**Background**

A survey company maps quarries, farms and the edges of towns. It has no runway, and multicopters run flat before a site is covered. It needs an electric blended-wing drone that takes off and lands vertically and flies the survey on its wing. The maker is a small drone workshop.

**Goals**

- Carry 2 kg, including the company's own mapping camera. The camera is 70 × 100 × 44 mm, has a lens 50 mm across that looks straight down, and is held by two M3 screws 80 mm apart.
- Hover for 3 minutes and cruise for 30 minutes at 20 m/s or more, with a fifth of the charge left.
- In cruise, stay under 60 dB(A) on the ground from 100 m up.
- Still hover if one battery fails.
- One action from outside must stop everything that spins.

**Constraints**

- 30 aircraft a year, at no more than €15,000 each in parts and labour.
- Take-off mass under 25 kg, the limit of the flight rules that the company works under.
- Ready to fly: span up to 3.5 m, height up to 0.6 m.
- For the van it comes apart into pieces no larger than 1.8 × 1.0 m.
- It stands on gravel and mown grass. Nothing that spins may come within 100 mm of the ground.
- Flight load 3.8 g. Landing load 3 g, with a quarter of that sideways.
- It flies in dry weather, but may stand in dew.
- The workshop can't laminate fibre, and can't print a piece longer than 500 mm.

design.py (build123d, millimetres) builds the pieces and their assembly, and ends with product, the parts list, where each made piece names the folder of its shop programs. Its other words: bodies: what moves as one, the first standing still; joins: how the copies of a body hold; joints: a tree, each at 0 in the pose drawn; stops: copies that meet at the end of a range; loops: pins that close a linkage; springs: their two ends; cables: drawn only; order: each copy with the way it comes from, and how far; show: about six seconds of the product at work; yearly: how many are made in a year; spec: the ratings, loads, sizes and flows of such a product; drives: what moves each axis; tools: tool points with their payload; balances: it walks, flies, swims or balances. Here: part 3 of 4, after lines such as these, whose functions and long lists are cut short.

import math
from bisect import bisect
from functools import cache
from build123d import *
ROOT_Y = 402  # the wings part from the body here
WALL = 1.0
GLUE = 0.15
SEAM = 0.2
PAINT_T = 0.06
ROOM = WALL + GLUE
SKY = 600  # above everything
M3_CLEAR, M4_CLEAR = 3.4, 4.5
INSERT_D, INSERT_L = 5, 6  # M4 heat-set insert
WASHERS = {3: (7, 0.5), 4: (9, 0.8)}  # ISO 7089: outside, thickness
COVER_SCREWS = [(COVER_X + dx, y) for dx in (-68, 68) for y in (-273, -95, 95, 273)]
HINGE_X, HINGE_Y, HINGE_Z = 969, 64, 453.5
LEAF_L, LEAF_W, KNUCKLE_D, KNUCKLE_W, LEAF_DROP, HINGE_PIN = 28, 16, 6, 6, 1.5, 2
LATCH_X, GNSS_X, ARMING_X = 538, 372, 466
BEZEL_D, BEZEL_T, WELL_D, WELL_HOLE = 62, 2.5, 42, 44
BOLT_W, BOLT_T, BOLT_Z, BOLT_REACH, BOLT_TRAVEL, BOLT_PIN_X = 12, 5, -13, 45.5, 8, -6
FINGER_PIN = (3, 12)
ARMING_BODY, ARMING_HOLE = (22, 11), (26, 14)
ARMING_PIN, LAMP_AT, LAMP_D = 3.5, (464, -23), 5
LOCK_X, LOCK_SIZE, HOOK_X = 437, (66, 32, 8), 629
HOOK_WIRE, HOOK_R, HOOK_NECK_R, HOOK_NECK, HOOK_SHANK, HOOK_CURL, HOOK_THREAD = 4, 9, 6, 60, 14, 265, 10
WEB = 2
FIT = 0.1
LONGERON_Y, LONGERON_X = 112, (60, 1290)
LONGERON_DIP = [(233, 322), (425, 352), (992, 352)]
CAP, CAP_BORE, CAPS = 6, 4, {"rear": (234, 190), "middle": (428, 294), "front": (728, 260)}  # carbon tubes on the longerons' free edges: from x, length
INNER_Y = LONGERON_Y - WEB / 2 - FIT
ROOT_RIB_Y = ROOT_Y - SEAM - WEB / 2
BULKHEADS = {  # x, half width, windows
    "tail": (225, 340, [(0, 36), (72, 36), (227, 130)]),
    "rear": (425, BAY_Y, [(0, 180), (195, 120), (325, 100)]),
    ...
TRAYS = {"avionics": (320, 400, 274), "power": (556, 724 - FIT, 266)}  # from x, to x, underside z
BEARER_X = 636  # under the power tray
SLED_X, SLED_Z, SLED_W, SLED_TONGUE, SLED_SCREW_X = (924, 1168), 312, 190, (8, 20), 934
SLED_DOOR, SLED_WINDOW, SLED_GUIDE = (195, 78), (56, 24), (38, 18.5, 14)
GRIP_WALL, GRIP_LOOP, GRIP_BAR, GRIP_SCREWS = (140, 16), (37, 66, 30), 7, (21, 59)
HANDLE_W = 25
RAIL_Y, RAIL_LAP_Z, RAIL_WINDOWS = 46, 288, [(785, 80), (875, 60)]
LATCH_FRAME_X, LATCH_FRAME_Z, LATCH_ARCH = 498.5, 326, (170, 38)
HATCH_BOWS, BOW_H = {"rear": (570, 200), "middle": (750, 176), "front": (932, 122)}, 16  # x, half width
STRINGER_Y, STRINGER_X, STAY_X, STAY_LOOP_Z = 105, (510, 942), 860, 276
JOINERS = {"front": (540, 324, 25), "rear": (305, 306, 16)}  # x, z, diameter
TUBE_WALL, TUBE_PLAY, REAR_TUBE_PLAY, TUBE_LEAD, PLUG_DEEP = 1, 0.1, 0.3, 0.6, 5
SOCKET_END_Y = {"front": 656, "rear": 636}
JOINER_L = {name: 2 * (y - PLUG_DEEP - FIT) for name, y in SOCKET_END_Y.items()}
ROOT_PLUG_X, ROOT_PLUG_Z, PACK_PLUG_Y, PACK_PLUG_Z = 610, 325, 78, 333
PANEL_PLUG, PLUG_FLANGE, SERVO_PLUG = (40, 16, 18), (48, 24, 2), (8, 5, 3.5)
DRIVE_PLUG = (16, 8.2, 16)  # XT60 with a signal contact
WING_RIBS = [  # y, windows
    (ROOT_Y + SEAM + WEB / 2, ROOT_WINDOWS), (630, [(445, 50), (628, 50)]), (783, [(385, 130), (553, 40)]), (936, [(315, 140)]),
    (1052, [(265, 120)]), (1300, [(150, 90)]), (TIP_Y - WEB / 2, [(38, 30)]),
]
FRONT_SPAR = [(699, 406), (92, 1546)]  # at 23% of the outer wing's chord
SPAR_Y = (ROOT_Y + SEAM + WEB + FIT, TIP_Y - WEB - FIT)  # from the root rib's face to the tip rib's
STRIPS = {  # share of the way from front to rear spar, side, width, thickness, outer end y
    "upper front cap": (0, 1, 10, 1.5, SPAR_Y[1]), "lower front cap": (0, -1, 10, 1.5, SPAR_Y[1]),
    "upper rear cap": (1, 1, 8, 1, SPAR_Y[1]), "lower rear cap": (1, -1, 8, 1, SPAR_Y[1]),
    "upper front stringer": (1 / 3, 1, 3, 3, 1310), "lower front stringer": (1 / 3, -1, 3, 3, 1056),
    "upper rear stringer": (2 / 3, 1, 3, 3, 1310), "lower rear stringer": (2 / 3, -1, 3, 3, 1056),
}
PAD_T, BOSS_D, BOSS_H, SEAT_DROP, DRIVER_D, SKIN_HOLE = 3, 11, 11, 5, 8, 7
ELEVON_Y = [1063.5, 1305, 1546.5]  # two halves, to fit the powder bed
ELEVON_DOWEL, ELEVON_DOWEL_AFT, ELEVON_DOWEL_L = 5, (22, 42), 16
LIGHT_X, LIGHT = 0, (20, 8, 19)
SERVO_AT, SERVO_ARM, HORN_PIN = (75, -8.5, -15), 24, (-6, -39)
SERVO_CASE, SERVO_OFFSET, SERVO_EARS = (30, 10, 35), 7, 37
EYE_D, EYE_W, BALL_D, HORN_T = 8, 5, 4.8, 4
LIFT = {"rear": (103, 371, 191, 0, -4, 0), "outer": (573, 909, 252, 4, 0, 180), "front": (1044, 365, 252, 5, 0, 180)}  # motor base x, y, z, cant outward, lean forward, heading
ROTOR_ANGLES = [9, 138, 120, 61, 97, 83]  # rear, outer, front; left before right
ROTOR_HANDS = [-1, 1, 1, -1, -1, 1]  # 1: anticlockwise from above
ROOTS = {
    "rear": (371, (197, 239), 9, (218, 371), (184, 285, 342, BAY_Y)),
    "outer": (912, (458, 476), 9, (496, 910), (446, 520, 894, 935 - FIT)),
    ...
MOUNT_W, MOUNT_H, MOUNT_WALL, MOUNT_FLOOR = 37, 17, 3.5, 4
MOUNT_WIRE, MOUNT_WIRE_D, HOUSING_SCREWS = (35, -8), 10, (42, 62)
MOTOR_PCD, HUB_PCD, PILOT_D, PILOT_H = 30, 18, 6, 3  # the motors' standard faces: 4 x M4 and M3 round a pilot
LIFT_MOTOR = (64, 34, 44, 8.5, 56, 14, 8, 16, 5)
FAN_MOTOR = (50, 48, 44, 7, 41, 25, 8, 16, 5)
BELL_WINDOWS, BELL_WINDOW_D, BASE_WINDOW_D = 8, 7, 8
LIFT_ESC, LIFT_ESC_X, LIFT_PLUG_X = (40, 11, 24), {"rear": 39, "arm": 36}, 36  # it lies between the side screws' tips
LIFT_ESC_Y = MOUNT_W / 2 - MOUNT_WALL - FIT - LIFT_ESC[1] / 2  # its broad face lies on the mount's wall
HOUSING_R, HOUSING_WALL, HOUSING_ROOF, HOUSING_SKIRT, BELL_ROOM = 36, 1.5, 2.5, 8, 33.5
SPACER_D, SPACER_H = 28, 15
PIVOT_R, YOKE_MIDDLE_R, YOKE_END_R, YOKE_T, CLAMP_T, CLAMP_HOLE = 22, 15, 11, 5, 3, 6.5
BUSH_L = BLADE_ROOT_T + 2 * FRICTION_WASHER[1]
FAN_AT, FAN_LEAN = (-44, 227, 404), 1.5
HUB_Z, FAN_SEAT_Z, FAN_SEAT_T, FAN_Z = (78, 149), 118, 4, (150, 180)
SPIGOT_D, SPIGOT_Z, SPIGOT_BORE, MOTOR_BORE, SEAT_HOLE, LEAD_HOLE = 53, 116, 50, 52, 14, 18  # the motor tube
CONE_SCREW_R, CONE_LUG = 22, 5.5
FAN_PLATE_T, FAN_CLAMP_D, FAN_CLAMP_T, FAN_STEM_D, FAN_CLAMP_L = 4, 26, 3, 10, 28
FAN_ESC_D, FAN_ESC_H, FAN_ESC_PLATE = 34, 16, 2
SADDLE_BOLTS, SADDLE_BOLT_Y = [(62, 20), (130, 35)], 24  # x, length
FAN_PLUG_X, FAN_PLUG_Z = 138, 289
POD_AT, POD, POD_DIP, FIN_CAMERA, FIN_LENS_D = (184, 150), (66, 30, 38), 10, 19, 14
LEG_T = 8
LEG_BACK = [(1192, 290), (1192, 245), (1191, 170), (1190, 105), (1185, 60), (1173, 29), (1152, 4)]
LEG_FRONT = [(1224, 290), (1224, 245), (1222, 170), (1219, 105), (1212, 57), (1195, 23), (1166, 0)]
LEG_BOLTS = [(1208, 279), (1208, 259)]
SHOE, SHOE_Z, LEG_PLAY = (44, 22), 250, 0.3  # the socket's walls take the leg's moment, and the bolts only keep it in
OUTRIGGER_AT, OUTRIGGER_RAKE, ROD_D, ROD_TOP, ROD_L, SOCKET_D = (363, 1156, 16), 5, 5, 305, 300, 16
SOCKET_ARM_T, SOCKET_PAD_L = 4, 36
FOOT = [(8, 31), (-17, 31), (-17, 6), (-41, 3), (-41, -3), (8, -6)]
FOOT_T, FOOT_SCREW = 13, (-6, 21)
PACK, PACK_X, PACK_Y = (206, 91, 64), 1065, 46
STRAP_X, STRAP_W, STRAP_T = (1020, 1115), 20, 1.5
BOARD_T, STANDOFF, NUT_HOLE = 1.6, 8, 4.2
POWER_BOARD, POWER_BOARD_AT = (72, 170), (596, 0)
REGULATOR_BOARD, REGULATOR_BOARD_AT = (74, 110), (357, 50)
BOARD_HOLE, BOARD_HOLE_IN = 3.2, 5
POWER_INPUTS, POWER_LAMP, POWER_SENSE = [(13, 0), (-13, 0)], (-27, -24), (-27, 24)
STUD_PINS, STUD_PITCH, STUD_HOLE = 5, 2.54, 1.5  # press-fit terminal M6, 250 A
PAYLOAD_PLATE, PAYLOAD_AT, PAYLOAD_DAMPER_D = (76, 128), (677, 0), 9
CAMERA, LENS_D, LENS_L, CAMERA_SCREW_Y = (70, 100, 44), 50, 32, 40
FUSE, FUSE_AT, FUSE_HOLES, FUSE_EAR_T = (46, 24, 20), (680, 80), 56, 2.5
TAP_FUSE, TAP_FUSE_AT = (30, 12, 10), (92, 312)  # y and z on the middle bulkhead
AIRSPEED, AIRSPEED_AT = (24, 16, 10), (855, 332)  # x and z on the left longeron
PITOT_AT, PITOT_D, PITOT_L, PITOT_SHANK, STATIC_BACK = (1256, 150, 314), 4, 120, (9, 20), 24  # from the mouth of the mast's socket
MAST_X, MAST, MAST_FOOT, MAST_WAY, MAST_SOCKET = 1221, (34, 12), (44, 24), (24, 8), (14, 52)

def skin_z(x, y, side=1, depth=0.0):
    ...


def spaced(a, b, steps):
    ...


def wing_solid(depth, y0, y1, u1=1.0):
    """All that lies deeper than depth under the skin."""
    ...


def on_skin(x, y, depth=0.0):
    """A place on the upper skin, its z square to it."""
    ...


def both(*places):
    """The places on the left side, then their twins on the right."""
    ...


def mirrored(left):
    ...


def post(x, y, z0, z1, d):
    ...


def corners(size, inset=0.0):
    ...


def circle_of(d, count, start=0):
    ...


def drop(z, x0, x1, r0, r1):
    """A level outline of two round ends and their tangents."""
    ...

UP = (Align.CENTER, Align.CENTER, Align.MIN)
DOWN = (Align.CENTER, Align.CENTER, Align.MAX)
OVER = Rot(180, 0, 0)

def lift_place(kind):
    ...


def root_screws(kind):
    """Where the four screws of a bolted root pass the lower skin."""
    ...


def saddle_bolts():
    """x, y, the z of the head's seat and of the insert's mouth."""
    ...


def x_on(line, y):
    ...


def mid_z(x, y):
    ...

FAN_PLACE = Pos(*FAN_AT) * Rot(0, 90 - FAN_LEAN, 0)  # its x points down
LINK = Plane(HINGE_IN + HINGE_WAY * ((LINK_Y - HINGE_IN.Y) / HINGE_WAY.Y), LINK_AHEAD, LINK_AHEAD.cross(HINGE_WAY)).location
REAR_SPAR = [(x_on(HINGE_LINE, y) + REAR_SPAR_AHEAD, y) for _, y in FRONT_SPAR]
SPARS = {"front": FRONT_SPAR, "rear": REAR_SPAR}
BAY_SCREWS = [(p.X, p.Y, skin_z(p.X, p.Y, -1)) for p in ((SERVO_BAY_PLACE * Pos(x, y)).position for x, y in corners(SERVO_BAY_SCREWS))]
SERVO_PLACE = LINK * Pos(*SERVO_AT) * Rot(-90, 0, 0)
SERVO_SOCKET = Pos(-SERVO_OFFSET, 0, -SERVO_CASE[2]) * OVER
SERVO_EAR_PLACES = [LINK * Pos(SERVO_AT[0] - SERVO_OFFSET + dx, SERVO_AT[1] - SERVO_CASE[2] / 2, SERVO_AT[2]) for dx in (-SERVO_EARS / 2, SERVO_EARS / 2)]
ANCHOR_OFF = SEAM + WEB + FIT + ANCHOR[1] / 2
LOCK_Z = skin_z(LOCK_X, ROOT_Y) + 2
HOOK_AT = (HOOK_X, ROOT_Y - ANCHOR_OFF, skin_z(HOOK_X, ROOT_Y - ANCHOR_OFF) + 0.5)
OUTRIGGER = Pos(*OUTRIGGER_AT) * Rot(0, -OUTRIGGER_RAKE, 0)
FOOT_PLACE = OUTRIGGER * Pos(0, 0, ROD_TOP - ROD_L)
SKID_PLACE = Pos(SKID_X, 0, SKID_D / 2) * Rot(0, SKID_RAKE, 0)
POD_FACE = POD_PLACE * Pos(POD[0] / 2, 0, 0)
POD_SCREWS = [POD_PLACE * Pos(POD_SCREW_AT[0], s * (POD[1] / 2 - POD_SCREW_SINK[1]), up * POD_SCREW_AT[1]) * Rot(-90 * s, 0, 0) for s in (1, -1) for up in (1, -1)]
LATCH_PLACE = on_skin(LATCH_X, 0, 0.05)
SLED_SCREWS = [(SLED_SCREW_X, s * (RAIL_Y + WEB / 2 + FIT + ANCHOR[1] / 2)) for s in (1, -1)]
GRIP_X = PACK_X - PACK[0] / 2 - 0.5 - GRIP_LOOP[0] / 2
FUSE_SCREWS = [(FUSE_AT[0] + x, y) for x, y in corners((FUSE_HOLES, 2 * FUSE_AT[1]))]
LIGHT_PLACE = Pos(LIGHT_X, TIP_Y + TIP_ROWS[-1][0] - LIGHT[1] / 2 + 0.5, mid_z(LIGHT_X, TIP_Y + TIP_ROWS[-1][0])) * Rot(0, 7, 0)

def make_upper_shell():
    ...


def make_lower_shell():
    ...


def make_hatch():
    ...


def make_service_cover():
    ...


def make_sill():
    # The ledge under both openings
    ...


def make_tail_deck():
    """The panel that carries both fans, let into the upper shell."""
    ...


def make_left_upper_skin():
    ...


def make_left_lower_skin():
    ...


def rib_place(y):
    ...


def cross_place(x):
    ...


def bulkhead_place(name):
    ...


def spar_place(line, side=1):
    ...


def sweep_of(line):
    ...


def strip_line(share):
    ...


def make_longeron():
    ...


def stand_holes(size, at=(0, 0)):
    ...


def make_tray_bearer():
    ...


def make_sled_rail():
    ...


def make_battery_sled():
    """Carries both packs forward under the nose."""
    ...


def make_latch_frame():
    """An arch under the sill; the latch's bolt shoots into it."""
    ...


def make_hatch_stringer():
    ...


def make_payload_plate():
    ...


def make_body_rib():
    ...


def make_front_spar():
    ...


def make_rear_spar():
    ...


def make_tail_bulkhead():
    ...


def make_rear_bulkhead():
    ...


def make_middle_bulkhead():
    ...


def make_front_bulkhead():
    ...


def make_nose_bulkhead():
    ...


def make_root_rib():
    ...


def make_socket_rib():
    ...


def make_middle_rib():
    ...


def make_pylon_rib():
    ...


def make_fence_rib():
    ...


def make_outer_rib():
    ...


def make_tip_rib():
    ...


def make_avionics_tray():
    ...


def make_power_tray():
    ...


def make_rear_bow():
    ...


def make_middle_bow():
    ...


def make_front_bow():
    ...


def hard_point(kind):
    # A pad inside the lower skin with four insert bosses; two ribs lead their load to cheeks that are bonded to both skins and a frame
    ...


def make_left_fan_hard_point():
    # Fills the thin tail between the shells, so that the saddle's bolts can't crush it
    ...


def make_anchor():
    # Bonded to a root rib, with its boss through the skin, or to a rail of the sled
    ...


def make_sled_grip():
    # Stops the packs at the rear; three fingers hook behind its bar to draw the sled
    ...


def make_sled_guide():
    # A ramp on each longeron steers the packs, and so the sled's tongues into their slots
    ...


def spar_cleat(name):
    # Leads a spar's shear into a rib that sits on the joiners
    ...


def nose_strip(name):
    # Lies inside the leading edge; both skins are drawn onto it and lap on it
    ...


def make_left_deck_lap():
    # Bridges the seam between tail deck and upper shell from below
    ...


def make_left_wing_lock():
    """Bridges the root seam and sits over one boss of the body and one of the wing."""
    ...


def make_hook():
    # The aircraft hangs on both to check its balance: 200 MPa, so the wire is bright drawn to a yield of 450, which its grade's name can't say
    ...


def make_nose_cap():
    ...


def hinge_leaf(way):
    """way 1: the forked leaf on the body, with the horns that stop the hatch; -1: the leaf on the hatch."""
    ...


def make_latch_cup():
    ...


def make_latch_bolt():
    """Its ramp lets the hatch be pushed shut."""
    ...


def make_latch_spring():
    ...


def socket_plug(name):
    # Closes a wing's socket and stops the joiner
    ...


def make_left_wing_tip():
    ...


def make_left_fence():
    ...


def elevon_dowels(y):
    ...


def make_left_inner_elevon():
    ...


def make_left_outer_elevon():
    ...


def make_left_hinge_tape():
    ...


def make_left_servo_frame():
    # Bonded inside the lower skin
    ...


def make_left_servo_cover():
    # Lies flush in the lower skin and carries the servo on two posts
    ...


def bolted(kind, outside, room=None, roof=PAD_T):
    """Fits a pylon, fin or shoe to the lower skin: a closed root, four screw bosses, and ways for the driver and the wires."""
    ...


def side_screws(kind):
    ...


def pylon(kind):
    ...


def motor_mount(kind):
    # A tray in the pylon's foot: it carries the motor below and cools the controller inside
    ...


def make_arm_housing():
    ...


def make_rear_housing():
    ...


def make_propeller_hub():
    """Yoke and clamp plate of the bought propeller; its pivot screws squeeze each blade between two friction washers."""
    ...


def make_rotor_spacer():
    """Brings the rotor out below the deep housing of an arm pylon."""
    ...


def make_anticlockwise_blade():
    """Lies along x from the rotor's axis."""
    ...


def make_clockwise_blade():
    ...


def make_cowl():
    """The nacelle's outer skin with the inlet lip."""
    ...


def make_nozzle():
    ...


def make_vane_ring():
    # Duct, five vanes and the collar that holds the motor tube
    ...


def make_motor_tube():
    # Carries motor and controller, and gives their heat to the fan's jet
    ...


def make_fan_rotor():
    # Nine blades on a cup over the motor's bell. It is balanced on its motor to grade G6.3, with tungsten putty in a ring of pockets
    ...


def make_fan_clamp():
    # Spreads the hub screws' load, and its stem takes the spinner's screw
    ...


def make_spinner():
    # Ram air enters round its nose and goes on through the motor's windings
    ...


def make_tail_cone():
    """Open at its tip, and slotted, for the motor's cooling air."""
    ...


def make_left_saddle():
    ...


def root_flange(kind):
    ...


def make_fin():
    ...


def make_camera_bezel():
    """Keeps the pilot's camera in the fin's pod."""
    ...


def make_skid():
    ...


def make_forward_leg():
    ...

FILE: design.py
def make_leg_shoe():
    (x0, top), (x1, _) = LEG_BACK[0], LEG_FRONT[0]
    x = (x0 + x1) / 2
    with BuildPart() as outside:
        with BuildSketch(Plane((x, 0, SHOE_Z))):
            RectangleRounded(*SHOE, 5)
        extrude(amount=60)
        add(root_flange("leg"))
    with BuildPart() as shoe:
        add(bolted("leg", outside.part))
        with Locations((x, 0, top)):
            Box(x1 - x0 + 2 * LEG_PLAY, LEG_T + LEG_PLAY, 50, align=DOWN, mode=Mode.SUBTRACT)
        with Locations(*[(x_bolt, 0, z) for x_bolt, z in LEG_BOLTS]):
            Cylinder(M4_CLEAR / 2, SHOE[1], rotation=(90, 0, 0), mode=Mode.SUBTRACT)
    return shoe.part


@cache
def make_left_outrigger_socket():
    # Stands between the wing's skins; its arm and pad lead the foot's load into the front spar, between the caps
    y, place = OUTRIGGER_AT[1], spar_place(FRONT_SPAR) * Pos(0, 0, WEB / 2 + FIT)
    along, height, ahead = (place.inverse() * OUTRIGGER * Pos(0, 0, ROD_TOP)).position
    with BuildPart() as arm:
        with Locations(place * Pos(along, height)):
            Box(SOCKET_ARM_T, SKY, ahead, align=UP)
            Box(SOCKET_PAD_L, SKY, PAD_T, align=UP)
        add(wing_solid(ROOM + STRIPS["upper front cap"][3] + 2 * GLUE, y - 50, y + 20, 0.9), mode=Mode.INTERSECT)
    with BuildPart() as socket:
        with Locations(OUTRIGGER):
            Cylinder(SOCKET_D / 2, SKY, align=UP)
        add(wing_solid(ROOM, y - 20, y + 20, 0.9), mode=Mode.INTERSECT)
        add(arm.part)
        with Locations(OUTRIGGER):
            Cylinder(ROD_D / 2 + 0.05, ROD_TOP, align=UP, mode=Mode.SUBTRACT)
    return socket.part


def make_foot():
    with BuildPart() as foot:
        with BuildSketch(Plane.XZ) as side:
            Polygon(*FOOT, align=None)
            fillet(side.vertices(), 2.5)
        extrude(amount=FOOT_T / 2, both=True)
        Cylinder(ROD_D / 2 + 0.03, 40, align=UP, mode=Mode.SUBTRACT)
        with Locations((0, 0, 11)):
            Box(30, 1, 40, align=(Align.MAX, Align.CENTER, Align.MIN), mode=Mode.SUBTRACT)  # the clamp's slit
        with Locations(Pos(FOOT_SCREW[0], 0, FOOT_SCREW[1]) * Rot(90, 0, 0)):
            Cylinder(2.3 / 2, FOOT_T, mode=Mode.SUBTRACT)
            Cylinder(3.2 / 2, FOOT_T, align=UP, mode=Mode.SUBTRACT)
    return foot.part


# ================================================================ circuit boards
def board(size, studs=()):
    with BuildPart() as laminate:
        with BuildSketch():
            Rectangle(*size)
            with Locations(*stand_holes(size)):
                Circle(BOARD_HOLE / 2, mode=Mode.SUBTRACT)
            for stud in studs:
                with Locations(stud), GridLocations(STUD_PITCH, STUD_PITCH, STUD_PINS, STUD_PINS):
                    Circle(STUD_HOLE / 2, mode=Mode.SUBTRACT)
        extrude(amount=BOARD_T)
    return laminate.part


def make_power_board():
    return board(POWER_BOARD, POWER_INPUTS)


def make_regulator_board():
    return board(REGULATOR_BOARD)


# ================================================================ pieces of one family, and the right-hand twins
def make_left_rear_pylon():
    return pylon("rear")


def make_left_rear_hard_point():
    return hard_point("rear")


def make_left_outer_pylon():
    return pylon("outer")


def make_left_outer_hard_point():
    return hard_point("outer")


def make_left_front_pylon():
    return pylon("front")


def make_left_front_hard_point():
    return hard_point("front")


def make_fin_hard_point():
    return hard_point("fin")


def make_leg_hard_point():
    return hard_point("leg")


def make_rear_mount():
    return motor_mount("rear")


def make_arm_mount():
    return motor_mount("arm")


def make_front_socket_plug():
    return socket_plug("front")


def make_rear_socket_plug():
    return socket_plug("rear")


def make_front_spar_cleat():
    return spar_cleat("front")


def make_rear_spar_cleat():
    return spar_cleat("rear")


def make_left_bow_nose_strip():
    return nose_strip("bow")


def make_right_bow_nose_strip():
    return mirrored(nose_strip("bow"))


def make_left_shoulder_nose_strip():
    return nose_strip("shoulder")


def make_right_shoulder_nose_strip():
    return mirrored(nose_strip("shoulder"))


def make_left_inner_nose_strip():
    return nose_strip("inner")


def make_right_inner_nose_strip():
    return mirrored(nose_strip("inner"))


def make_left_middle_nose_strip():
    return nose_strip("middle")


def make_right_middle_nose_strip():
    return mirrored(nose_strip("middle"))


def make_left_outer_nose_strip():
    return nose_strip("outer")


def make_right_outer_nose_strip():
    return mirrored(nose_strip("outer"))


def make_right_deck_lap():
    return mirrored(make_left_deck_lap())


def make_left_body_leaf():
    return hinge_leaf(1)


def make_left_hatch_leaf():
    return hinge_leaf(-1)


def make_right_upper_skin():
    return mirrored(make_left_upper_skin())


def make_right_lower_skin():
    return mirrored(make_left_lower_skin())


def make_right_wing_tip():
    return mirrored(make_left_wing_tip())


def make_right_fence():
    return mirrored(make_left_fence())


def make_right_inner_elevon():
    return mirrored(make_left_inner_elevon())


def make_right_outer_elevon():
    return mirrored(make_left_outer_elevon())


def make_right_hinge_tape():
    return mirrored(make_left_hinge_tape())


def make_right_servo_frame():
    return mirrored(make_left_servo_frame())


def make_right_servo_cover():
    return mirrored(make_left_servo_cover())


def make_right_outrigger_socket():
    return mirrored(make_left_outrigger_socket())


def make_right_wing_lock():
    return mirrored(make_left_wing_lock())


def make_right_rear_pylon():
    return mirrored(make_left_rear_pylon())


def make_right_outer_pylon():
    return mirrored(make_left_outer_pylon())


def make_right_front_pylon():
    return mirrored(make_left_front_pylon())


def make_right_rear_hard_point():
    return mirrored(make_left_rear_hard_point())


def make_right_outer_hard_point():
    return mirrored(make_left_outer_hard_point())


def make_right_front_hard_point():
    return mirrored(make_left_front_hard_point())


def make_right_fan_hard_point():
    return mirrored(make_left_fan_hard_point())


def make_right_saddle():
    return mirrored(make_left_saddle())


def make_right_body_leaf():
    return mirrored(make_left_body_leaf())


def make_right_hatch_leaf():
    return mirrored(make_left_hatch_leaf())


# ================================================================ bought parts
SCREW_HEADS = {("cap", 3): (5.5, 3), ("cap", 4): (7, 4), ("button", 3): (5.7, 1.65), ("button", 4): (7.6, 2.2), ("pan", 2.2): (4.2, 1.8), ("pan", 2.9): (5.5, 2.4)}


@cache
def screw(kind, d, length):
    # ISO 4762 cap, ISO 7380 button or pan-head tapping screw, whose cross recess is drawn as a hexagon
    across, high = SCREW_HEADS[kind, d]
    with BuildPart() as part:
        Cylinder(across / 2, high, align=UP)
        if kind == "cap":
            chamfer(part.edges().sort_by(Axis.Z)[-1], 0.3)
        else:
            fillet(part.edges().sort_by(Axis.Z)[-1], min(0.8 * high, across / 4))
        Cylinder(d / 2, length, align=DOWN)
        with BuildSketch(Plane.XY.offset(high)):
            RegularPolygon(d * (0.4 if kind == "cap" else 0.32), 6, major_radius=False)
        extrude(amount=-0.55 * high, mode=Mode.SUBTRACT)
    return part.part


@cache
def washer_screw(kind, d, length):
    """A screw with a captive washer; its origin is under the washer."""
    across, thick = WASHERS[d]
    with BuildPart() as part:
        Cylinder(across / 2, thick, align=UP)
        add(screw(kind, d, length).moved(Pos(0, 0, thick)))
    return part.part


def make_thumb_screw():
    # DIN 464 M4 x 8, without its knurl
    with BuildPart() as part:
        add(post(0, 0, 6, 9.5, 16))
        chamfer(part.edges().filter_by(GeomType.CIRCLE), 0.4)
        Cylinder(4, 6, align=UP)
        Cylinder(2, 8, align=DOWN)
    return part.part


@cache
def tube(outside, bore, length):
    with BuildPart() as part:
        Cylinder(outside / 2, length, align=UP)
        if bore:
            Hole(bore / 2)
    return part.part


def socket_tube(name, length, play=TUBE_PLAY):
    with BuildPart() as socket:
        add(tube(JOINERS[name][2] + 2 * TUBE_WALL, JOINERS[name][2] + play, length))
        chamfer(socket.edges().filter_by(GeomType.CIRCLE).group_by(SortBy.RADIUS)[0], TUBE_LEAD)
    return socket.part

def joiner_tube(name):
    with BuildPart() as joiner:
        add(tube(JOINERS[name][2], JOINERS[name][2] - 2 * TUBE_WALL, JOINER_L[name]))
        chamfer(joiner.edges().filter_by(GeomType.CIRCLE).group_by(SortBy.RADIUS)[-1], TUBE_LEAD)
    return joiner.part


@cache
def carbon_strip(name, hand=1):
    """A straight pultrusion as it lies sprung along the skin of the left (1) or right (-1) wing."""
    share, side, width, thick, end = STRIPS[name]
    line = strip_line(share)
    half = width / 2 / math.cos(sweep_of(line))
    spots = [(-half, ROOM), (half, ROOM), (half, ROOM + thick), (-half, ROOM + thick)]
    section = lambda x, y: Wire.make_polygon([(x + dx, hand * y, skin_z(x + dx, y, side, depth)) for dx, depth in spots])
    with BuildPart() as strip:
        add(Solid.make_loft([section(x_on(line, y), y) for y in spaced(SPAR_Y[0], end, 40)]))
    return strip.part


@cache
def insert(d, length):
    with BuildPart() as part:
        Cylinder((d + 1) / 2, length, align=DOWN)
        Hole(d / 2)
    return part.part


@cache
def case(size, radius=2):
    with BuildPart() as part:
        with BuildSketch():
            RectangleRounded(*size[:2], radius)
        extrude(amount=size[2])
    return part.part


def make_lock_nut():
    with BuildPart() as nut:
        with BuildSketch():
            RegularPolygon(3.5, 6, major_radius=False)
        extrude(amount=3.2)
        Cylinder(3.2, 5, align=UP)
        Hole(2)
    return nut.part


def make_thin_nut():
    with BuildPart() as nut:
        with BuildSketch():
            RegularPolygon(3.5, 6, major_radius=False)
        extrude(amount=2)
        Hole(2)
    return nut.part


def make_grommet():
    with BuildPart() as grommet:
        Cylinder(MOUNT_WIRE_D / 2 + 1, 1, align=UP)
        Cylinder(MOUNT_WIRE_D / 2, MOUNT_FLOOR, align=DOWN)
        Hole(MOUNT_WIRE_D / 2 - 0.75)
    return grommet.part


def make_broaching_nut():
    with BuildPart() as nut:
        Cylinder(5.6 / 2, 1.5, align=UP)
        Cylinder(NUT_HOLE / 2, 1.5, align=DOWN)
        Hole(1.5)
    return nut.part


def cap_tube(name):
    with BuildPart() as cap:
        with BuildSketch(Plane.YZ), Locations((0, -CAP / 2)):
            Rectangle(CAP, CAP)
            Circle(CAP_BORE / 2, mode=Mode.SUBTRACT)
        extrude(amount=CAPS[name][1])
    return cap.part


def plug_nose(size):
    """Keyed by its sloping ends; it reaches down from the mating face."""
    with BuildPart() as nose:
        with BuildSketch() as outline:
            Trapezoid(size[0] - 0.3 * size[1], 0.65 * size[1], 78)
            fillet(outline.vertices(), size[1] / 8)
        extrude(amount=-size[2] / 2)
    return nose.part


def socket_body(size):
    with BuildPart() as socket:
        with Locations(OVER):
            add(case(size, size[1] / 4))
        add(plug_nose(size), mode=Mode.SUBTRACT)
    return socket.part


def plug_body(size):
    with BuildPart() as plug:
        add(case(size, size[1] / 4))
        add(plug_nose(size))
        chamfer(plug.edges().group_by(Axis.Z)[0], size[1] / 16)
    return plug.part


def flanged(body, way):
    """A half of the wing's connector, with the flange that lies behind its rib."""
    with BuildPart() as half:
        add(body)
        with BuildSketch(Plane.XY.offset(way * (SEAM + WEB + FIT))):
            RectangleRounded(*PLUG_FLANGE[:2], 4)
            RectangleRounded(*PANEL_PLUG[:2], PANEL_PLUG[1] / 4, mode=Mode.SUBTRACT)
        extrude(amount=way * PLUG_FLANGE[2])
    return half.part


def make_payload_damper():
    with BuildPart() as damper:
        Cylinder(PAYLOAD_DAMPER_D / 2, STANDOFF, align=UP)
        Cylinder(3 / 2, 5, align=DOWN)  # M3
        add(post(0, 0, STANDOFF - 4.5, STANDOFF, 3), mode=Mode.SUBTRACT)  # M3
    return damper.part


def make_pitot_tube():
    with BuildPart() as probe:
        Cylinder(PITOT_D / 2, PITOT_L, align=UP)
        chamfer(probe.edges().sort_by(Axis.Z)[-1], 0.8)
        Cylinder(PITOT_SHANK[0] / 2, PITOT_SHANK[1], align=DOWN)
        chamfer(probe.edges().sort_by(Axis.Z)[0], 0.5)
        Cone(MAST_SOCKET[0] / 2 - 1, PITOT_D / 2, 10, align=UP)
        add(post(0, 0, PITOT_L - 10, PITOT_L, 1.5), mode=Mode.SUBTRACT)  # total pressure
        with Locations((0, 0, PITOT_L - STATIC_BACK)), PolarLocations(PITOT_D / 2, 4, 45):
            Cylinder(0.4, 1.5, rotation=(0, 90, 0), mode=Mode.SUBTRACT)  # static pressure
    return probe.part


def make_armed_lamp():
    with BuildPart() as lamp:
        Cylinder(LAMP_D / 2, 2, align=UP)
        fillet(lamp.edges().sort_by(Axis.Z)[-1], 1.2)
        Cylinder(M3_CLEAR / 2 - FIT, 10, align=DOWN)
    return lamp.part


def make_fuse_holder():
    with BuildPart() as holder:
        with BuildSketch():
            SlotCenterToCenter(FUSE_HOLES, 10)
            with Locations(*circle_of(FUSE_HOLES, 2)):
                Circle(M3_CLEAR / 2, mode=Mode.SUBTRACT)
        extrude(amount=FUSE_EAR_T)
        add(case(FUSE, 4))
    return holder.part


def make_nut_plate():
    with BuildPart() as nut:
        Cylinder(7, 1, align=DOWN)
        Cylinder(3, 4.5, align=DOWN)
        Hole(1.5)
    return nut.part


def bearing_heights(motor):
    return [1, motor[1] - 6 - motor[8]]


def bell_windows(motor):
    return circle_of(motor[4] - 8, BELL_WINDOWS, 180 / BELL_WINDOWS)


def motor_base(motor):
    _, height, base_d, base_h, _, _, _, outside, width = motor
    with BuildPart() as base:
        Cylinder(base_d / 2, base_h, align=UP)
        Cylinder(outside / 2 + 2, height - 6, align=UP)  # bearing tube
        Hole(outside / 2 - 1.5)
        add(post(0, 0, 0, 1 + width, outside), mode=Mode.SUBTRACT)
        add(post(0, 0, bearing_heights(motor)[1], height, outside), mode=Mode.SUBTRACT)
        with Locations(*circle_of(MOTOR_PCD, 4, 45)):
            Hole(4 / 2)  # M4
        with Locations(*circle_of(MOTOR_PCD, 4)):
            Hole(BASE_WINDOW_D / 2)
    return base.part


def motor_stator(motor):
    _, height, _, base_h, stator_d, stack, _, outside, _ = motor
    with BuildPart() as stator:
        with Locations((0, 0, (base_h + height - 5) / 2)):
            Cylinder(stator_d / 2, stack)
            Cylinder(stator_d / 2 - 2, stack + 5)  # the coils' ends
            Cylinder(outside / 2 + 2, height, mode=Mode.SUBTRACT)
            with PolarLocations(stator_d / 2, 12):
                Box(stator_d - outside - 10, 1.6, height, mode=Mode.SUBTRACT)
    return stator.part


def motor_bell(motor):
    bell_d, height, _, base_h, stator_d, _, bore, _, _ = motor
    with BuildPart() as bell:
        add(post(0, 0, base_h + 0.5, height, bell_d))
        chamfer(bell.edges().sort_by(Axis.Z)[-1], 2)
        add(post(0, 0, 0, height - 5, stator_d + 0.6), mode=Mode.SUBTRACT)
        with Locations(*bell_windows(motor)):
            Cylinder(BELL_WINDOW_D / 2, 3 * height, mode=Mode.SUBTRACT)  # air windows
        add(post(0, 0, 0.5, height, bore))  # shaft
        add(post(0, 0, height - 6, height, bore + 2))
        add(post(0, 0, height, height + PILOT_H, PILOT_D - 0.02))
        for x, y in circle_of(HUB_PCD, 4):
            add(post(x, y, height - 5, height, 3), mode=Mode.SUBTRACT)  # M3
    return bell.part


def make_fan_controller():
    with BuildPart() as controller:
        with BuildSketch():
            Circle(SPIGOT_D / 2 - FIT)  # its heat spreader lies on the motor tube's rim
            with Locations(*[spot for start in (-50, -25, 0, 25, 50) for spot in circle_of(FAN_ESC_D + 8, 2, start)]):
                Circle(3.25, mode=Mode.SUBTRACT)
            with Locations(*circle_of(2 * CONE_SCREW_R, 2, 90)):
                Circle(1.6, mode=Mode.SUBTRACT)
        extrude(amount=FAN_ESC_PLATE)
        Cylinder(FAN_ESC_D / 2, FAN_ESC_H, align=DOWN)
    return controller.part


def make_servo():
    with BuildPart() as servo:
        with Locations((-SERVO_OFFSET, 0, -SERVO_CASE[2] / 2)):
            Box(*SERVO_CASE)
            Box(SERVO_EARS + 7, 2, 14)
            with Locations((SERVO_EARS / 2, 0, 0), (-SERVO_EARS / 2, 0, 0)):
                Cylinder(1.2, 4, rotation=(90, 0, 0), mode=Mode.SUBTRACT)
        Cylinder(3.03, 6, align=DOWN, mode=Mode.SUBTRACT)
        with Locations(SERVO_SOCKET):
            add(plug_nose(SERVO_PLUG), mode=Mode.SUBTRACT)
    return servo.part


def make_servo_arm():
    with BuildPart() as arm:
        extrude(Face(drop(3, -5, SERVO_ARM + 3.5, 5, 3.5)), 3, dir=(0, 0, 1))
        add(post(0, 0, -6, 3, 6))  # output spline
        add(post(SERVO_ARM, 0, 0, 10, 3), mode=Mode.SUBTRACT)  # M3
    return arm.part


def make_pushrod():
    length = SERVO_AT[0] - HORN_PIN[0]
    with BuildPart() as rod:
        Cylinder(1.5, length, rotation=(0, 90, 0), align=UP)
        for x, way in ((0, 90), (length, -90)):
            with Locations((x, 0, 0)):
                Cylinder(2.2, 16, rotation=(0, way, 0), align=UP)
                Cylinder(EYE_D / 2, EYE_W - 0.2, rotation=(90, 0, 0))
                Cylinder(BALL_D / 2 + 0.03, EYE_W, rotation=(90, 0, 0), mode=Mode.SUBTRACT)
    return rod.part


def make_strap():
    width, height = 2 * PACK_Y + PACK[1], PACK[2] + WEB
    with BuildPart() as strap:
        with BuildSketch(Plane.YZ):
            RectangleRounded(width + 2 * STRAP_T, height + 2 * STRAP_T, STRAP_T)
            Rectangle(width, height, mode=Mode.SUBTRACT)
        extrude(amount=STRAP_W / 2, both=True)
    return strap.part


def make_camera():
    with BuildPart() as camera:
        add(case(CAMERA, 5))
        Cylinder(LENS_D / 2, LENS_L, align=DOWN)
        with Locations((0, CAMERA_SCREW_Y), (0, -CAMERA_SCREW_Y)):
            Cylinder(3 / 2, 6, align=UP, mode=Mode.SUBTRACT)  # M3
    return camera.part


def make_fin_camera():
    with BuildPart() as camera:
        Box(FIN_CAMERA, FIN_CAMERA, FIN_CAMERA, align=UP)
        Cylinder(FIN_LENS_D / 2, FIN_CAMERA + 5, align=UP)
    return camera.part


def make_satellite_receiver():
    with BuildPart() as receiver:
        Cylinder(BEZEL_D / 2, BEZEL_T, align=UP)
        chamfer(receiver.edges().sort_by(Axis.Z)[-1], 1.5)
        Cylinder(WELL_D / 2, 12, align=DOWN)
        add(post(0, 0, 1, BEZEL_T, 36), mode=Mode.SUBTRACT)
        Cylinder(4, BEZEL_T, align=UP)  # safety switch
    return receiver.part


def make_arming_socket():
    with BuildPart() as socket:
        add(case((ARMING_HOLE[0] + 8, ARMING_HOLE[1] + 8, 2), 4))
        with Locations(OVER):
            add(case((*ARMING_BODY, 18), 3))
        with Locations((-5.5, 0, 2), (5.5, 0, 2)):
            Cylinder(ARMING_PIN / 2, 14, align=DOWN, mode=Mode.SUBTRACT)
    return socket.part


def make_arming_plug():
    with BuildPart() as plug:
        with BuildSketch(Plane.XZ):
            Polygon((-12, 0), (12, 0), (10, 8), (-4, 19), (-13, 13), align=None)
            with Locations((-10, 19)):
                Circle(7.5)
                Circle(3.5, mode=Mode.SUBTRACT)  # pull loop
        extrude(amount=5, both=True)
        with Locations((-5.5, 0, 0), (5.5, 0, 0)):
            Cylinder(ARMING_PIN / 2, 13, align=DOWN)
    return plug.part


# ================================================================ where the copies stand
SIDES = {"Left": 1, "Right": -1}
LIFTS = [place for kind in LIFT for place in both(lift_place(kind))]
LIFT_NAMES = [f"{side} {kind}" for kind in LIFT for side in SIDES]
LIFT_MOUNTS = ["rear" if "rear" in name else "arm" for name in LIFT_NAMES]
BELLS = [place * Rot(0, 0, angle) * OVER for place, angle in zip(LIFTS, ROTOR_ANGLES)]
YOKES = [bell * Pos(0, 0, LIFT_MOTOR[1] + (SPACER_H if kind == "arm" else 0)) for bell, kind in zip(BELLS, LIFT_MOUNTS)]
FANS = both(FAN_PLACE)
FAN_CLAMP_Z = FAN_SEAT_Z + FAN_MOTOR[1] + FAN_PLATE_T
ARMING_PLACE = on_skin(ARMING_X, 0, -0.03)
ANCHORS = both(Pos(LOCK_X, ROOT_Y - ANCHOR_OFF, LOCK_Z), Pos(*HOOK_AT), Pos(LOCK_X, ROOT_Y + ANCHOR_OFF, LOCK_Z)) + [Pos(x, y, SLED_Z) for x, y in SLED_SCREWS]
ROOT_NAMES = [*LIFT_NAMES, "Fin", "Leg"]
ROOT_SCREWS = [(x, s * y, z) for kind in ROOTS for s in ((1, -1) if kind in LIFT else (1,)) for x, y, z in root_screws(kind)]
ROD_EYES = [LINK * Pos(x, 0, HORN_PIN[1]) for x in (HORN_PIN[0], SERVO_AT[0])]
TRAY_TOP = {name: z + WEB for name, (_, _, z) in TRAYS.items()}
STANDS = [(x, y, TRAY_TOP[name]) for name, size, at in (("avionics", REGULATOR_BOARD, REGULATOR_BOARD_AT), ("power", POWER_BOARD, POWER_BOARD_AT)) for x, y in stand_holes(size, at)]
PAYLOAD_STANDS = [(x, y, TRAY_TOP["power"]) for x, y in stand_holes(PAYLOAD_PLATE, PAYLOAD_AT)]
TRAY_NUTS = STANDS + PAYLOAD_STANDS + [(x, y, TRAY_TOP["power"]) for x, y in FUSE_SCREWS]
TO_LEFT, TO_FRONT = Rot(-90, 0, 0), Plane.YZ.location  # turn a piece's z to +y, to +x
ROOT_PLUGS = both(Pos(ROOT_PLUG_X, ROOT_Y, ROOT_PLUG_Z) * TO_LEFT)
PACK_PLUGS = both(Pos(BULKHEADS["middle"][0] - WEB + PANEL_PLUG[2], PACK_PLUG_Y, PACK_PLUG_Z) * TO_FRONT)
LIFT_PLUG = Pos(LIFT_PLUG_X, LIFT_ESC_Y - 4, MOUNT_FLOOR + LIFT_ESC[2] + DRIVE_PLUG[1] / 2) * TO_FRONT
FAN_PLUG = Pos(FAN_PLUG_X, FAN_AT[1], FAN_PLUG_Z) * Rot(0, 0, 180) * TO_FRONT
DRIVE_PLUGS = [place * LIFT_PLUG for place in LIFTS] + both(FAN_PLUG)
TAP_FUSE_PLACE = Pos(BULKHEADS["middle"][0] - WEB / 2, *TAP_FUSE_AT) * Rot(0, 0, 180) * TO_FRONT
AIRSPEED_PLACE = Pos(AIRSPEED_AT[0], LONGERON_Y + WEB / 2, AIRSPEED_AT[1]) * TO_LEFT
LAMP_PLACE = on_skin(*LAMP_AT, -PAINT_T)


def at(piece, *places):
    return [place * piece for place in places]


def on_circles(places, d, count, start, z):
    return [place * Pos(x, y, z) for place in places for x, y in circle_of(d, count, start)]


def joiner_place(name, y):
    return Pos(JOINERS[name][0], y, JOINERS[name][1]) * TO_LEFT


def cap_places(name):
    (x0, z0), (x1, z1), _ = LONGERON_DIP
    x = CAPS[name][0]
    slope = (z1 - z0) / (x1 - x0) if x < x1 else 0
    return both(Pos(x, LONGERON_Y + WEB / 2 + FIT + CAP / 2, z1 + slope * (x - x1)) * Rot(0, -math.degrees(math.atan(slope)), 0))


def wing_rib_places(k):
    return [rib_place(s * WING_RIBS[k][0]) for s in SIDES.values()]


def cleat_places(name):
    """Ahead of a spar, outboard of the root rib and of the socket rib."""
    line = SPARS[name]
    spots = [(x_on(line, y) + (WEB / 2 + FIT) / math.cos(sweep_of(line)), y) for y in (rib_y + WEB / 2 + FIT for rib_y, _ in WING_RIBS[:2])]
    return [Pos(x, s * y, mid_z(x, y)) * Rot(90 - 90 * s, 0, 0) for s in SIDES.values() for x, y in spots]


def blade_places(hand):
    return [yoke * Pos(0, 0, YOKE_T + BUSH_L / 2) * OVER * Rot(0, 0, turn) for yoke, h in zip(YOKES, ROTOR_HANDS) if h == hand for turn in (0, 180)]


if __name__ == "__main__":
    assembly = Compound(children=[
        Location() * make_lower_shell(),  # Lower shell
        Location() * make_upper_shell(),  # Upper shell
        Location() * make_sill(),  # Sill
        Location() * make_tail_deck(),  # Tail deck
        Location() * make_left_deck_lap(),  # Left deck lap
        Location() * make_right_deck_lap(),  # Right deck lap
        Location() * make_hatch(),  # Hatch
        Location() * make_service_cover(),  # Service cover
        Location() * make_nose_cap(),  # Nose cap
        *at(make_longeron(), rib_place(LONGERON_Y), rib_place(-LONGERON_Y)),  # Longeron
        *at(make_body_rib(), rib_place(ROOT_RIB_Y), rib_place(-ROOT_RIB_Y)),  # Body rib
        bulkhead_place("tail") * make_tail_bulkhead(),  # Tail bulkhead
        bulkhead_place("rear") * make_rear_bulkhead(),  # Rear bulkhead
        bulkhead_place("middle") * make_middle_bulkhead(),  # Middle bulkhead
        bulkhead_place("front") * make_front_bulkhead(),  # Front bulkhead
        bulkhead_place("nose") * make_nose_bulkhead(),  # Nose bulkhead
        Pos(0, 0, TRAYS["avionics"][2]) * make_avionics_tray(),  # Avionics tray
        Pos(0, 0, TRAYS["power"][2]) * make_power_tray(),  # Power tray
        cross_place(BEARER_X) * make_tray_bearer(),  # Tray bearer
        cross_place(LATCH_FRAME_X) * make_latch_frame(),  # Latch frame
        *at(cap_tube("rear"), *cap_places("rear")),  # Rear stiffener
        *at(cap_tube("middle"), *cap_places("middle")),  # Middle stiffener
        *at(cap_tube("front"), *cap_places("front")),  # Front stiffener
        *at(make_sled_rail(), rib_place(RAIL_Y), rib_place(-RAIL_Y)),  # Sled rail
        Pos(0, 0, SLED_Z) * make_battery_sled(),  # Battery sled
        Pos(GRIP_X, 0, SLED_Z + WEB) * make_sled_grip(),  # Sled grip
        *at(screw("pan", 2.9, 9.5), *[Pos(GRIP_X + x, y, SLED_Z) * OVER for x, y in corners(GRIP_SCREWS)]),  # Grip screw
        *at(make_sled_guide(), *[Pos(BULKHEADS["nose"][0] - WEB / 2 - FIT, s * INNER_Y, SLED_Z + SLED_GUIDE[2]) * Rot(90 - 90 * s, 0, 0) for s in SIDES.values()]),  # Sled guide
        *at(make_thumb_screw(), *[Pos(x, y, SLED_Z + WEB) for x, y in SLED_SCREWS]),  # Sled screw
        *at(make_hatch_stringer(), rib_place(STRINGER_Y), rib_place(-STRINGER_Y)),  # Hatch stringer
        cross_place(HATCH_BOWS["rear"][0]) * make_rear_bow(),  # Rear bow
        cross_place(HATCH_BOWS["middle"][0]) * make_middle_bow(),  # Middle bow
        cross_place(HATCH_BOWS["front"][0]) * make_front_bow(),  # Front bow
        joiner_place("front", SEAM - ROOT_Y) * socket_tube("front", 2 * (ROOT_Y - SEAM)),  # Front body socket
        joiner_place("front", -JOINER_L["front"] / 2) * joiner_tube("front"),  # Front joiner
        *at(socket_tube("front", SOCKET_END_Y["front"] - ROOT_Y - SEAM), *both(joiner_place("front", ROOT_Y + SEAM))),  # Front wing socket
        *at(make_front_socket_plug(), *both(joiner_place("front", SOCKET_END_Y["front"]))),  # Front socket plug
        joiner_place("rear", SEAM - ROOT_Y) * socket_tube("rear", 2 * (ROOT_Y - SEAM)),  # Rear body socket
        joiner_place("rear", -JOINER_L["rear"] / 2) * joiner_tube("rear"),  # Rear joiner
        *at(socket_tube("rear", SOCKET_END_Y["rear"] - ROOT_Y - SEAM, REAR_TUBE_PLAY), *both(joiner_place("rear", ROOT_Y + SEAM))),  # Rear wing socket
        *at(make_rear_socket_plug(), *both(joiner_place("rear", SOCKET_END_Y["rear"]))),  # Rear socket plug
        *at(make_root_rib(), *wing_rib_places(0)),  # Root rib
        *at(make_socket_rib(), *wing_rib_places(1)),  # Socket rib
        *at(make_middle_rib(), *wing_rib_places(2)),  # Middle rib
        *at(make_pylon_rib(), *wing_rib_places(3)),  # Pylon rib
        *at(make_fence_rib(), *wing_rib_places(4)),  # Fence rib
        *at(make_outer_rib(), *wing_rib_places(5)),  # Outer rib
        *at(make_tip_rib(), *wing_rib_places(6)),  # Tip rib
        *at(make_front_spar(), spar_place(FRONT_SPAR), spar_place(FRONT_SPAR, -1)),  # Front spar
        *at(make_rear_spar(), spar_place(REAR_SPAR), spar_place(REAR_SPAR, -1)),  # Rear spar
        *at(make_front_spar_cleat(), *cleat_places("front")),  # Front spar cleat
        *at(make_rear_spar_cleat(), *cleat_places("rear")),  # Rear spar cleat
        Location() * carbon_strip("upper front cap"),  # Left upper front cap
        Location() * carbon_strip("upper front cap", -1),  # Right upper front cap
        Location() * carbon_strip("upper rear cap"),  # Left upper rear cap
        Location() * carbon_strip("upper rear cap", -1),  # Right upper rear cap
        Location() * carbon_strip("lower front cap"),  # Left lower front cap
        Location() * carbon_strip("lower front cap", -1),  # Right lower front cap
        Location() * carbon_strip("lower rear cap"),  # Left lower rear cap
        Location() * carbon_strip("lower rear cap", -1),  # Right lower rear cap
        Location() * carbon_strip("upper front stringer"),  # Left upper front stringer
        Location() * carbon_strip("upper front stringer", -1),  # Right upper front stringer
        Location() * carbon_strip("upper rear stringer"),  # Left upper rear stringer
        Location() * carbon_strip("upper rear stringer", -1),  # Right upper rear stringer
        Location() * carbon_strip("lower front stringer"),  # Left lower front stringer
        Location() * carbon_strip("lower front stringer", -1),  # Right lower front stringer
        Location() * carbon_strip("lower rear stringer"),  # Left lower rear stringer
        Location() * carbon_strip("lower rear stringer", -1),  # Right lower rear stringer
        Location() * make_left_bow_nose_strip(),  # Left bow nose strip
        Location() * make_right_bow_nose_strip(),  # Right bow nose strip
        Location() * make_left_shoulder_nose_strip(),  # Left shoulder nose strip
        Location() * make_right_shoulder_nose_strip(),  # Right shoulder nose strip
        Location() * make_left_inner_nose_strip(),  # Left inner nose strip
        Location() * make_right_inner_nose_strip(),  # Right inner nose strip
        Location() * make_left_middle_nose_strip(),  # Left middle nose strip
        Location() * make_right_middle_nose_strip(),  # Right middle nose strip
        Location() * make_left_outer_nose_strip(),  # Left outer nose strip
        Location() * make_right_outer_nose_strip(),  # Right outer nose strip
        Location() * make_left_upper_skin(),  # Left upper skin
        Location() * make_right_upper_skin(),  # Right upper skin
        Location() * make_left_lower_skin(),  # Left lower skin
        Location() * make_right_lower_skin(),  # Right lower skin
        Location() * make_left_wing_tip(),  # Left wing tip
        Location() * make_right_wing_tip(),  # Right wing tip
        Location() * make_left_fence(),  # Left fence
        Location() * make_right_fence(),  # Right fence
        Location() * make_left_inner_elevon(),  # Left inner elevon
        Location() * make_right_inner_elevon(),  # Right inner elevon
        Location() * make_left_outer_elevon(),  # Left outer elevon
        Location() * make_right_outer_elevon(),  # Right outer elevon
        Location() * make_left_hinge_tape(),  # Left hinge tape
        Location() * make_right_hinge_tape(),  # Right hinge tape
        Location() * make_left_servo_frame(),  # Left servo frame
        Location() * make_right_servo_frame(),  # Right servo frame
        Location() * make_left_servo_cover(),  # Left servo cover
        Location() * make_right_servo_cover(),  # Right servo cover
        Location() * make_left_outrigger_socket(),  # Left outrigger socket
        Location() * make_right_outrigger_socket(),  # Right outrigger socket
        Location() * make_left_wing_lock(),  # Left wing lock
        Location() * make_right_wing_lock(),  # Right wing lock
        Location() * make_left_rear_pylon(),  # Left rear pylon
        Location() * make_right_rear_pylon(),  # Right rear pylon
        Location() * make_left_outer_pylon(),  # Left outer pylon
        Location() * make_right_outer_pylon(),  # Right outer pylon
        Location() * make_left_front_pylon(),  # Left front pylon
        Location() * make_right_front_pylon(),  # Right front pylon
        Location() * make_left_rear_hard_point(),  # Left rear hard point
        Location() * make_right_rear_hard_point(),  # Right rear hard point
        Location() * make_left_outer_hard_point(),  # Left outer hard point
        Location() * make_right_outer_hard_point(),  # Right outer hard point
        Location() * make_left_front_hard_point(),  # Left front hard point
        Location() * make_right_front_hard_point(),  # Right front hard point
        Location() * make_left_fan_hard_point(),  # Left fan hard point
        Location() * make_right_fan_hard_point(),  # Right fan hard point
        Location() * make_left_saddle(),  # Left saddle
        Location() * make_right_saddle(),  # Right saddle
        Location() * make_left_body_leaf(),  # Left body leaf
        Location() * make_right_body_leaf(),  # Right body leaf
        Location() * make_left_hatch_leaf(),  # Left hatch leaf
        Location() * make_right_hatch_leaf(),  # Right hatch leaf
        Location() * make_fin(),  # Fin
        Location() * make_fin_hard_point(),  # Fin hard point
        Location() * make_leg_shoe(),  # Leg shoe
        Location() * make_leg_hard_point(),  # Leg hard point
        *at(insert(4, INSERT_L), *[Pos(x, y, z + BOSS_H) for x, y, z in ROOT_SCREWS]),  # Root insert
        *at(washer_screw("cap", 4, 16), *[Pos(x, y, z - SEAT_DROP) * OVER for x, y, z in ROOT_SCREWS]),  # Root screw
        *at(make_anchor(), *ANCHORS),  # Anchor
        *at(insert(4, INSERT_L), *ANCHORS),  # Anchor insert
        *at(screw("button", 4, 8), *[ANCHORS[k] * Pos(0, 0, 2) for k in (0, 2, 3, 5)]),  # Lock screw
        *at(make_hook(), *both(Pos(*HOOK_AT) * Pos(0, 0, HOOK_THREAD - INSERT_L))),  # Hook
        *at(make_thin_nut(), *both(Pos(*HOOK_AT))),  # Hook nut
        *at(tube(HINGE_PIN, 0, LEAF_W), *both(Pos(HINGE_X, HINGE_Y - LEAF_W / 2, HINGE_Z) * TO_LEFT)),  # Hinge pin
        *at(screw("button", 3, 6), *[on_skin(x, y, -PAINT_T) for x, y in COVER_SCREWS]),  # Cover screw
        *at(make_nut_plate(), *[on_skin(x, y, ROOM + WALL + FIT) for x, y in COVER_SCREWS]),  # Nut plate
        LATCH_PLACE * make_latch_cup(),  # Latch cup
        LATCH_PLACE * Pos(0, 0, BOLT_Z) * make_latch_bolt(),  # Latch bolt
        LATCH_PLACE * Pos(0, 0, BOLT_Z) * Rot(0, 90, 0) * make_latch_spring(),  # Latch spring
        LATCH_PLACE * Pos(BOLT_PIN_X, 0, BOLT_Z + 1 - BOLT_T / 2) * tube(FINGER_PIN[0], 0, FINGER_PIN[1]),  # Finger pin
        *at(tube(ELEVON_DOWEL, 0, ELEVON_DOWEL_L), *both(*[place * Pos(0, 0, -ELEVON_DOWEL_L / 2) for place in elevon_dowels(ELEVON_Y[1])])),  # Elevon dowel
        *at(make_servo(), *both(SERVO_PLACE)),  # Servo
        *at(make_servo_arm(), *both(SERVO_PLACE * Rot(0, 0, 90))),  # Servo arm
        *at(screw("pan", 2.2, 6.5), *both(*[place * Pos(0, 0, 1) for place in SERVO_EAR_PLACES])),  # Servo screw
        *at(screw("pan", 2.2, 9.5), *both(*[Pos(x, y, z - 1) * OVER for x, y, z in BAY_SCREWS])),  # Servo cover screw
        *at(make_pushrod(), *both(ROD_EYES[0])),  # Pushrod
        *at(tube(BALL_D, 3.1, EYE_W), *both(*[eye * TO_LEFT * Pos(0, 0, -EYE_W / 2) for eye in ROD_EYES])),  # Link ball
        *at(insert(3, HORN_T), *both(ROD_EYES[0] * TO_LEFT * Pos(0, 0, -EYE_W / 2))),  # Horn insert
        *at(screw("button", 3, 8), *both(*[eye * TO_LEFT * Pos(0, 0, EYE_W / 2) for eye in ROD_EYES])),  # Link screw
        *at(case(LIGHT), *both(LIGHT_PLACE * Pos(0, 0, -LIGHT[2] / 2))),  # Tip light
        *at(flanged(socket_body(PANEL_PLUG), -1), *ROOT_PLUGS),  # Root socket
        *at(flanged(plug_body(PANEL_PLUG), 1), *ROOT_PLUGS),  # Root plug
        *at(socket_body(PANEL_PLUG), *PACK_PLUGS),  # Pack socket
        *at(plug_body(PANEL_PLUG), *PACK_PLUGS),  # Pack plug
        *at(socket_body(DRIVE_PLUG), *DRIVE_PLUGS),  # Drive socket
        *at(plug_body(DRIVE_PLUG), *DRIVE_PLUGS),  # Drive plug
        *at(plug_body(SERVO_PLUG), *[place * SERVO_SOCKET for place in both(SERVO_PLACE)]),  # Servo plug
        *at(make_rear_mount(), *LIFTS[:2]),  # Rear mount
        *at(make_arm_mount(), *LIFTS[2:]),  # Arm mount
        *at(make_rear_housing(), *LIFTS[:2]),  # Rear housing

        *at(make_arm_housing(), *LIFTS[2:]),  # Arm housing
        *at(washer_screw("button", 3, 6), *[place * spot for place, kind in zip(LIFTS, LIFT_MOUNTS) for spot in side_screws(kind)]),  # Side screw
        *at(screw("button", 3, 6), *[place * Pos(x, 0, -HOUSING_ROOF) * OVER for place in LIFTS for x in HOUSING_SCREWS]),  # Housing screw
        *at(case(LIFT_ESC), *[place * Pos(LIFT_ESC_X[kind], LIFT_ESC_Y, MOUNT_FLOOR) for place, kind in zip(LIFTS, LIFT_MOUNTS)]),  # Lift controller
        *at(make_grommet(), *[place * Pos(*MOUNT_WIRE, MOUNT_FLOOR) for place in LIFTS]),  # Grommet
        *at(motor_base(LIFT_MOTOR), *[place * OVER for place in LIFTS]),  # Lift motor base
        *at(motor_stator(LIFT_MOTOR), *[place * OVER for place in LIFTS]),  # Lift motor stator
        *at(tube(LIFT_MOTOR[7], LIFT_MOTOR[6] + 0.06, LIFT_MOTOR[8]), *[place * OVER * Pos(0, 0, z) for place in LIFTS for z in bearing_heights(LIFT_MOTOR)]),  # Lift motor bearing
        *at(motor_bell(LIFT_MOTOR), *BELLS),  # Lift motor bell
        *at(screw("cap", 4, 10), *on_circles(LIFTS, MOTOR_PCD, 4, 45, MOUNT_FLOOR)),  # Lift motor screw
        *at(make_rotor_spacer(), *[bell * Pos(0, 0, LIFT_MOTOR[1]) for bell in BELLS[2:]]),  # Rotor spacer
        *at(make_propeller_hub(), *YOKES),  # Propeller hub
        *at(screw("cap", 3, 10), *on_circles(YOKES[:2], HUB_PCD, 2, 90, YOKE_T)),  # Short hub screw
        *at(screw("cap", 3, 25), *on_circles(YOKES[2:], HUB_PCD, 2, 90, YOKE_T)),  # Long hub screw
        *at(make_anticlockwise_blade(), *blade_places(1)),  # Anticlockwise blade
        *at(make_clockwise_blade(), *blade_places(-1)),  # Clockwise blade
        *at(make_cowl(), *FANS),  # Cowl
        *at(make_nozzle(), *FANS),  # Nozzle
        *at(make_vane_ring(), *FANS),  # Vane ring
        *at(make_motor_tube(), *FANS),  # Motor tube
        *at(make_fan_rotor(), *FANS),  # Fan rotor
        *at(make_spinner(), *FANS),  # Spinner
        *at(make_tail_cone(), *FANS),  # Tail cone
        *at(make_fan_clamp(), *[fan * Pos(0, 0, FAN_CLAMP_Z) for fan in FANS]),  # Fan clamp
        *at(motor_base(FAN_MOTOR), *[fan * Pos(0, 0, FAN_SEAT_Z) for fan in FANS]),  # Fan motor base
        *at(motor_stator(FAN_MOTOR), *[fan * Pos(0, 0, FAN_SEAT_Z) for fan in FANS]),  # Fan motor stator
        *at(tube(FAN_MOTOR[7], FAN_MOTOR[6] + 0.06, FAN_MOTOR[8]), *[fan * Pos(0, 0, FAN_SEAT_Z + z) for fan in FANS for z in bearing_heights(FAN_MOTOR)]),  # Fan motor bearing
        *at(motor_bell(FAN_MOTOR), *[fan * Pos(0, 0, FAN_SEAT_Z) for fan in FANS]),  # Fan motor bell
        *at(screw("cap", 4, 10), *[place * OVER for place in on_circles(FANS, MOTOR_PCD, 4, 45, FAN_SEAT_Z - FAN_SEAT_T)]),  # Fan motor screw
        *at(screw("cap", 3, 12), *on_circles(FANS, HUB_PCD, 4, 0, FAN_CLAMP_Z + FAN_CLAMP_T)),  # Fan hub screw
        *at(screw("cap", 3, 10), *[fan * Pos(0, 0, FAN_CLAMP_Z + FAN_CLAMP_L + 4) for fan in FANS]),  # Spinner screw
        *at(make_fan_controller(), *[fan * Pos(0, 0, HUB_Z[0]) for fan in FANS]),  # Fan controller
        *at(screw("cap", 3, 45), *[place * OVER for place in on_circles(FANS, 2 * CONE_SCREW_R, 2, 90, HUB_Z[0] - CONE_LUG)]),  # Cone screw
        *at(insert(4, INSERT_L), *both(*[Pos(x, y, mouth + INSERT_L) for x, y, _, mouth in saddle_bolts()])),  # Saddle insert
        *at(washer_screw("button", 4, SADDLE_BOLTS[0][1]), *both(*[Pos(x, y, seat) * OVER for x, y, seat, _ in saddle_bolts()[:2]])),  # Short saddle bolt
        *at(washer_screw("button", 4, SADDLE_BOLTS[1][1]), *both(*[Pos(x, y, seat) * OVER for x, y, seat, _ in saddle_bolts()[2:]])),  # Long saddle bolt
        SKID_PLACE * make_skid(),  # Skid
        POD_FACE * Pos(-FIN_CAMERA - 4, 0, 0) * Rot(0, 90, 0) * make_fin_camera(),  # Fin camera
        Location() * make_camera_bezel(),  # Camera bezel
        *at(screw("pan", 2.2, 6.5), *POD_SCREWS),  # Bezel screw
        rib_place(0) * make_forward_leg(),  # Forward leg
        *at(screw("button", 4, 30), *[Pos(x, SHOE[1] / 2, z) * TO_LEFT for x, z in LEG_BOLTS]),  # Leg bolt
        *at(make_lock_nut(), *[Pos(x, -SHOE[1] / 2, z) * TO_LEFT * OVER for x, z in LEG_BOLTS]),  # Leg nut
        *at(tube(ROD_D, 0, ROD_L), *both(FOOT_PLACE)),  # Outrigger rod
        *at(make_foot(), *both(FOOT_PLACE)),  # Foot
        *at(screw("pan", 2.9, 13), *[place * Pos(FOOT_SCREW[0], -FOOT_T / 2, FOOT_SCREW[1]) * Rot(90, 0, 0) for place in both(FOOT_PLACE)]),  # Foot screw
        *at(case(PACK, 4), *both(Pos(PACK_X, PACK_Y, SLED_Z + WEB))),  # Battery pack
        *at(make_strap(), *[Pos(x, 0, SLED_Z + (PACK[2] + WEB) / 2) for x in STRAP_X]),  # Battery strap
        Pos(sum(STRAP_X) / 2, 0, SLED_Z + WEB + PACK[2] + STRAP_T) * case((STRAP_X[1] - STRAP_X[0] + STRAP_W, HANDLE_W, STRAP_T)),  # Battery handle
        Pos(*REGULATOR_BOARD_AT, TRAY_TOP["avionics"] + STANDOFF) * make_regulator_board(),  # Regulator board
        Pos(*POWER_BOARD_AT, TRAY_TOP["power"] + STANDOFF) * make_power_board(),  # Power board
        Pos(*PAYLOAD_AT, TRAY_TOP["power"] + STANDOFF) * make_payload_plate(),  # Payload plate
        *at(make_broaching_nut(), *[Pos(x, y, z - WEB) * OVER for x, y, z in TRAY_NUTS]),  # Tray nut
        *at(tube(6, 3.2, STANDOFF), *[Pos(*spot) for spot in STANDS]),  # Spacer
        *at(screw("cap", 3, 14), *[Pos(x, y, z + STANDOFF + BOARD_T) for x, y, z in STANDS]),  # Tray screw
        *at(make_payload_damper(), *[Pos(*spot) for spot in PAYLOAD_STANDS]),  # Payload damper
        *at(screw("button", 3, 6), *[Pos(x, y, z + STANDOFF + WEB) for x, y, z in PAYLOAD_STANDS]),  # Payload screw
        Pos(*PAYLOAD_AT, TRAY_TOP["power"] + STANDOFF + WEB) * make_camera(),  # Mapping camera
        *at(screw("button", 3, 6), *both(Pos(PAYLOAD_AT[0], CAMERA_SCREW_Y, TRAY_TOP["power"] + STANDOFF) * OVER)),  # Camera screw
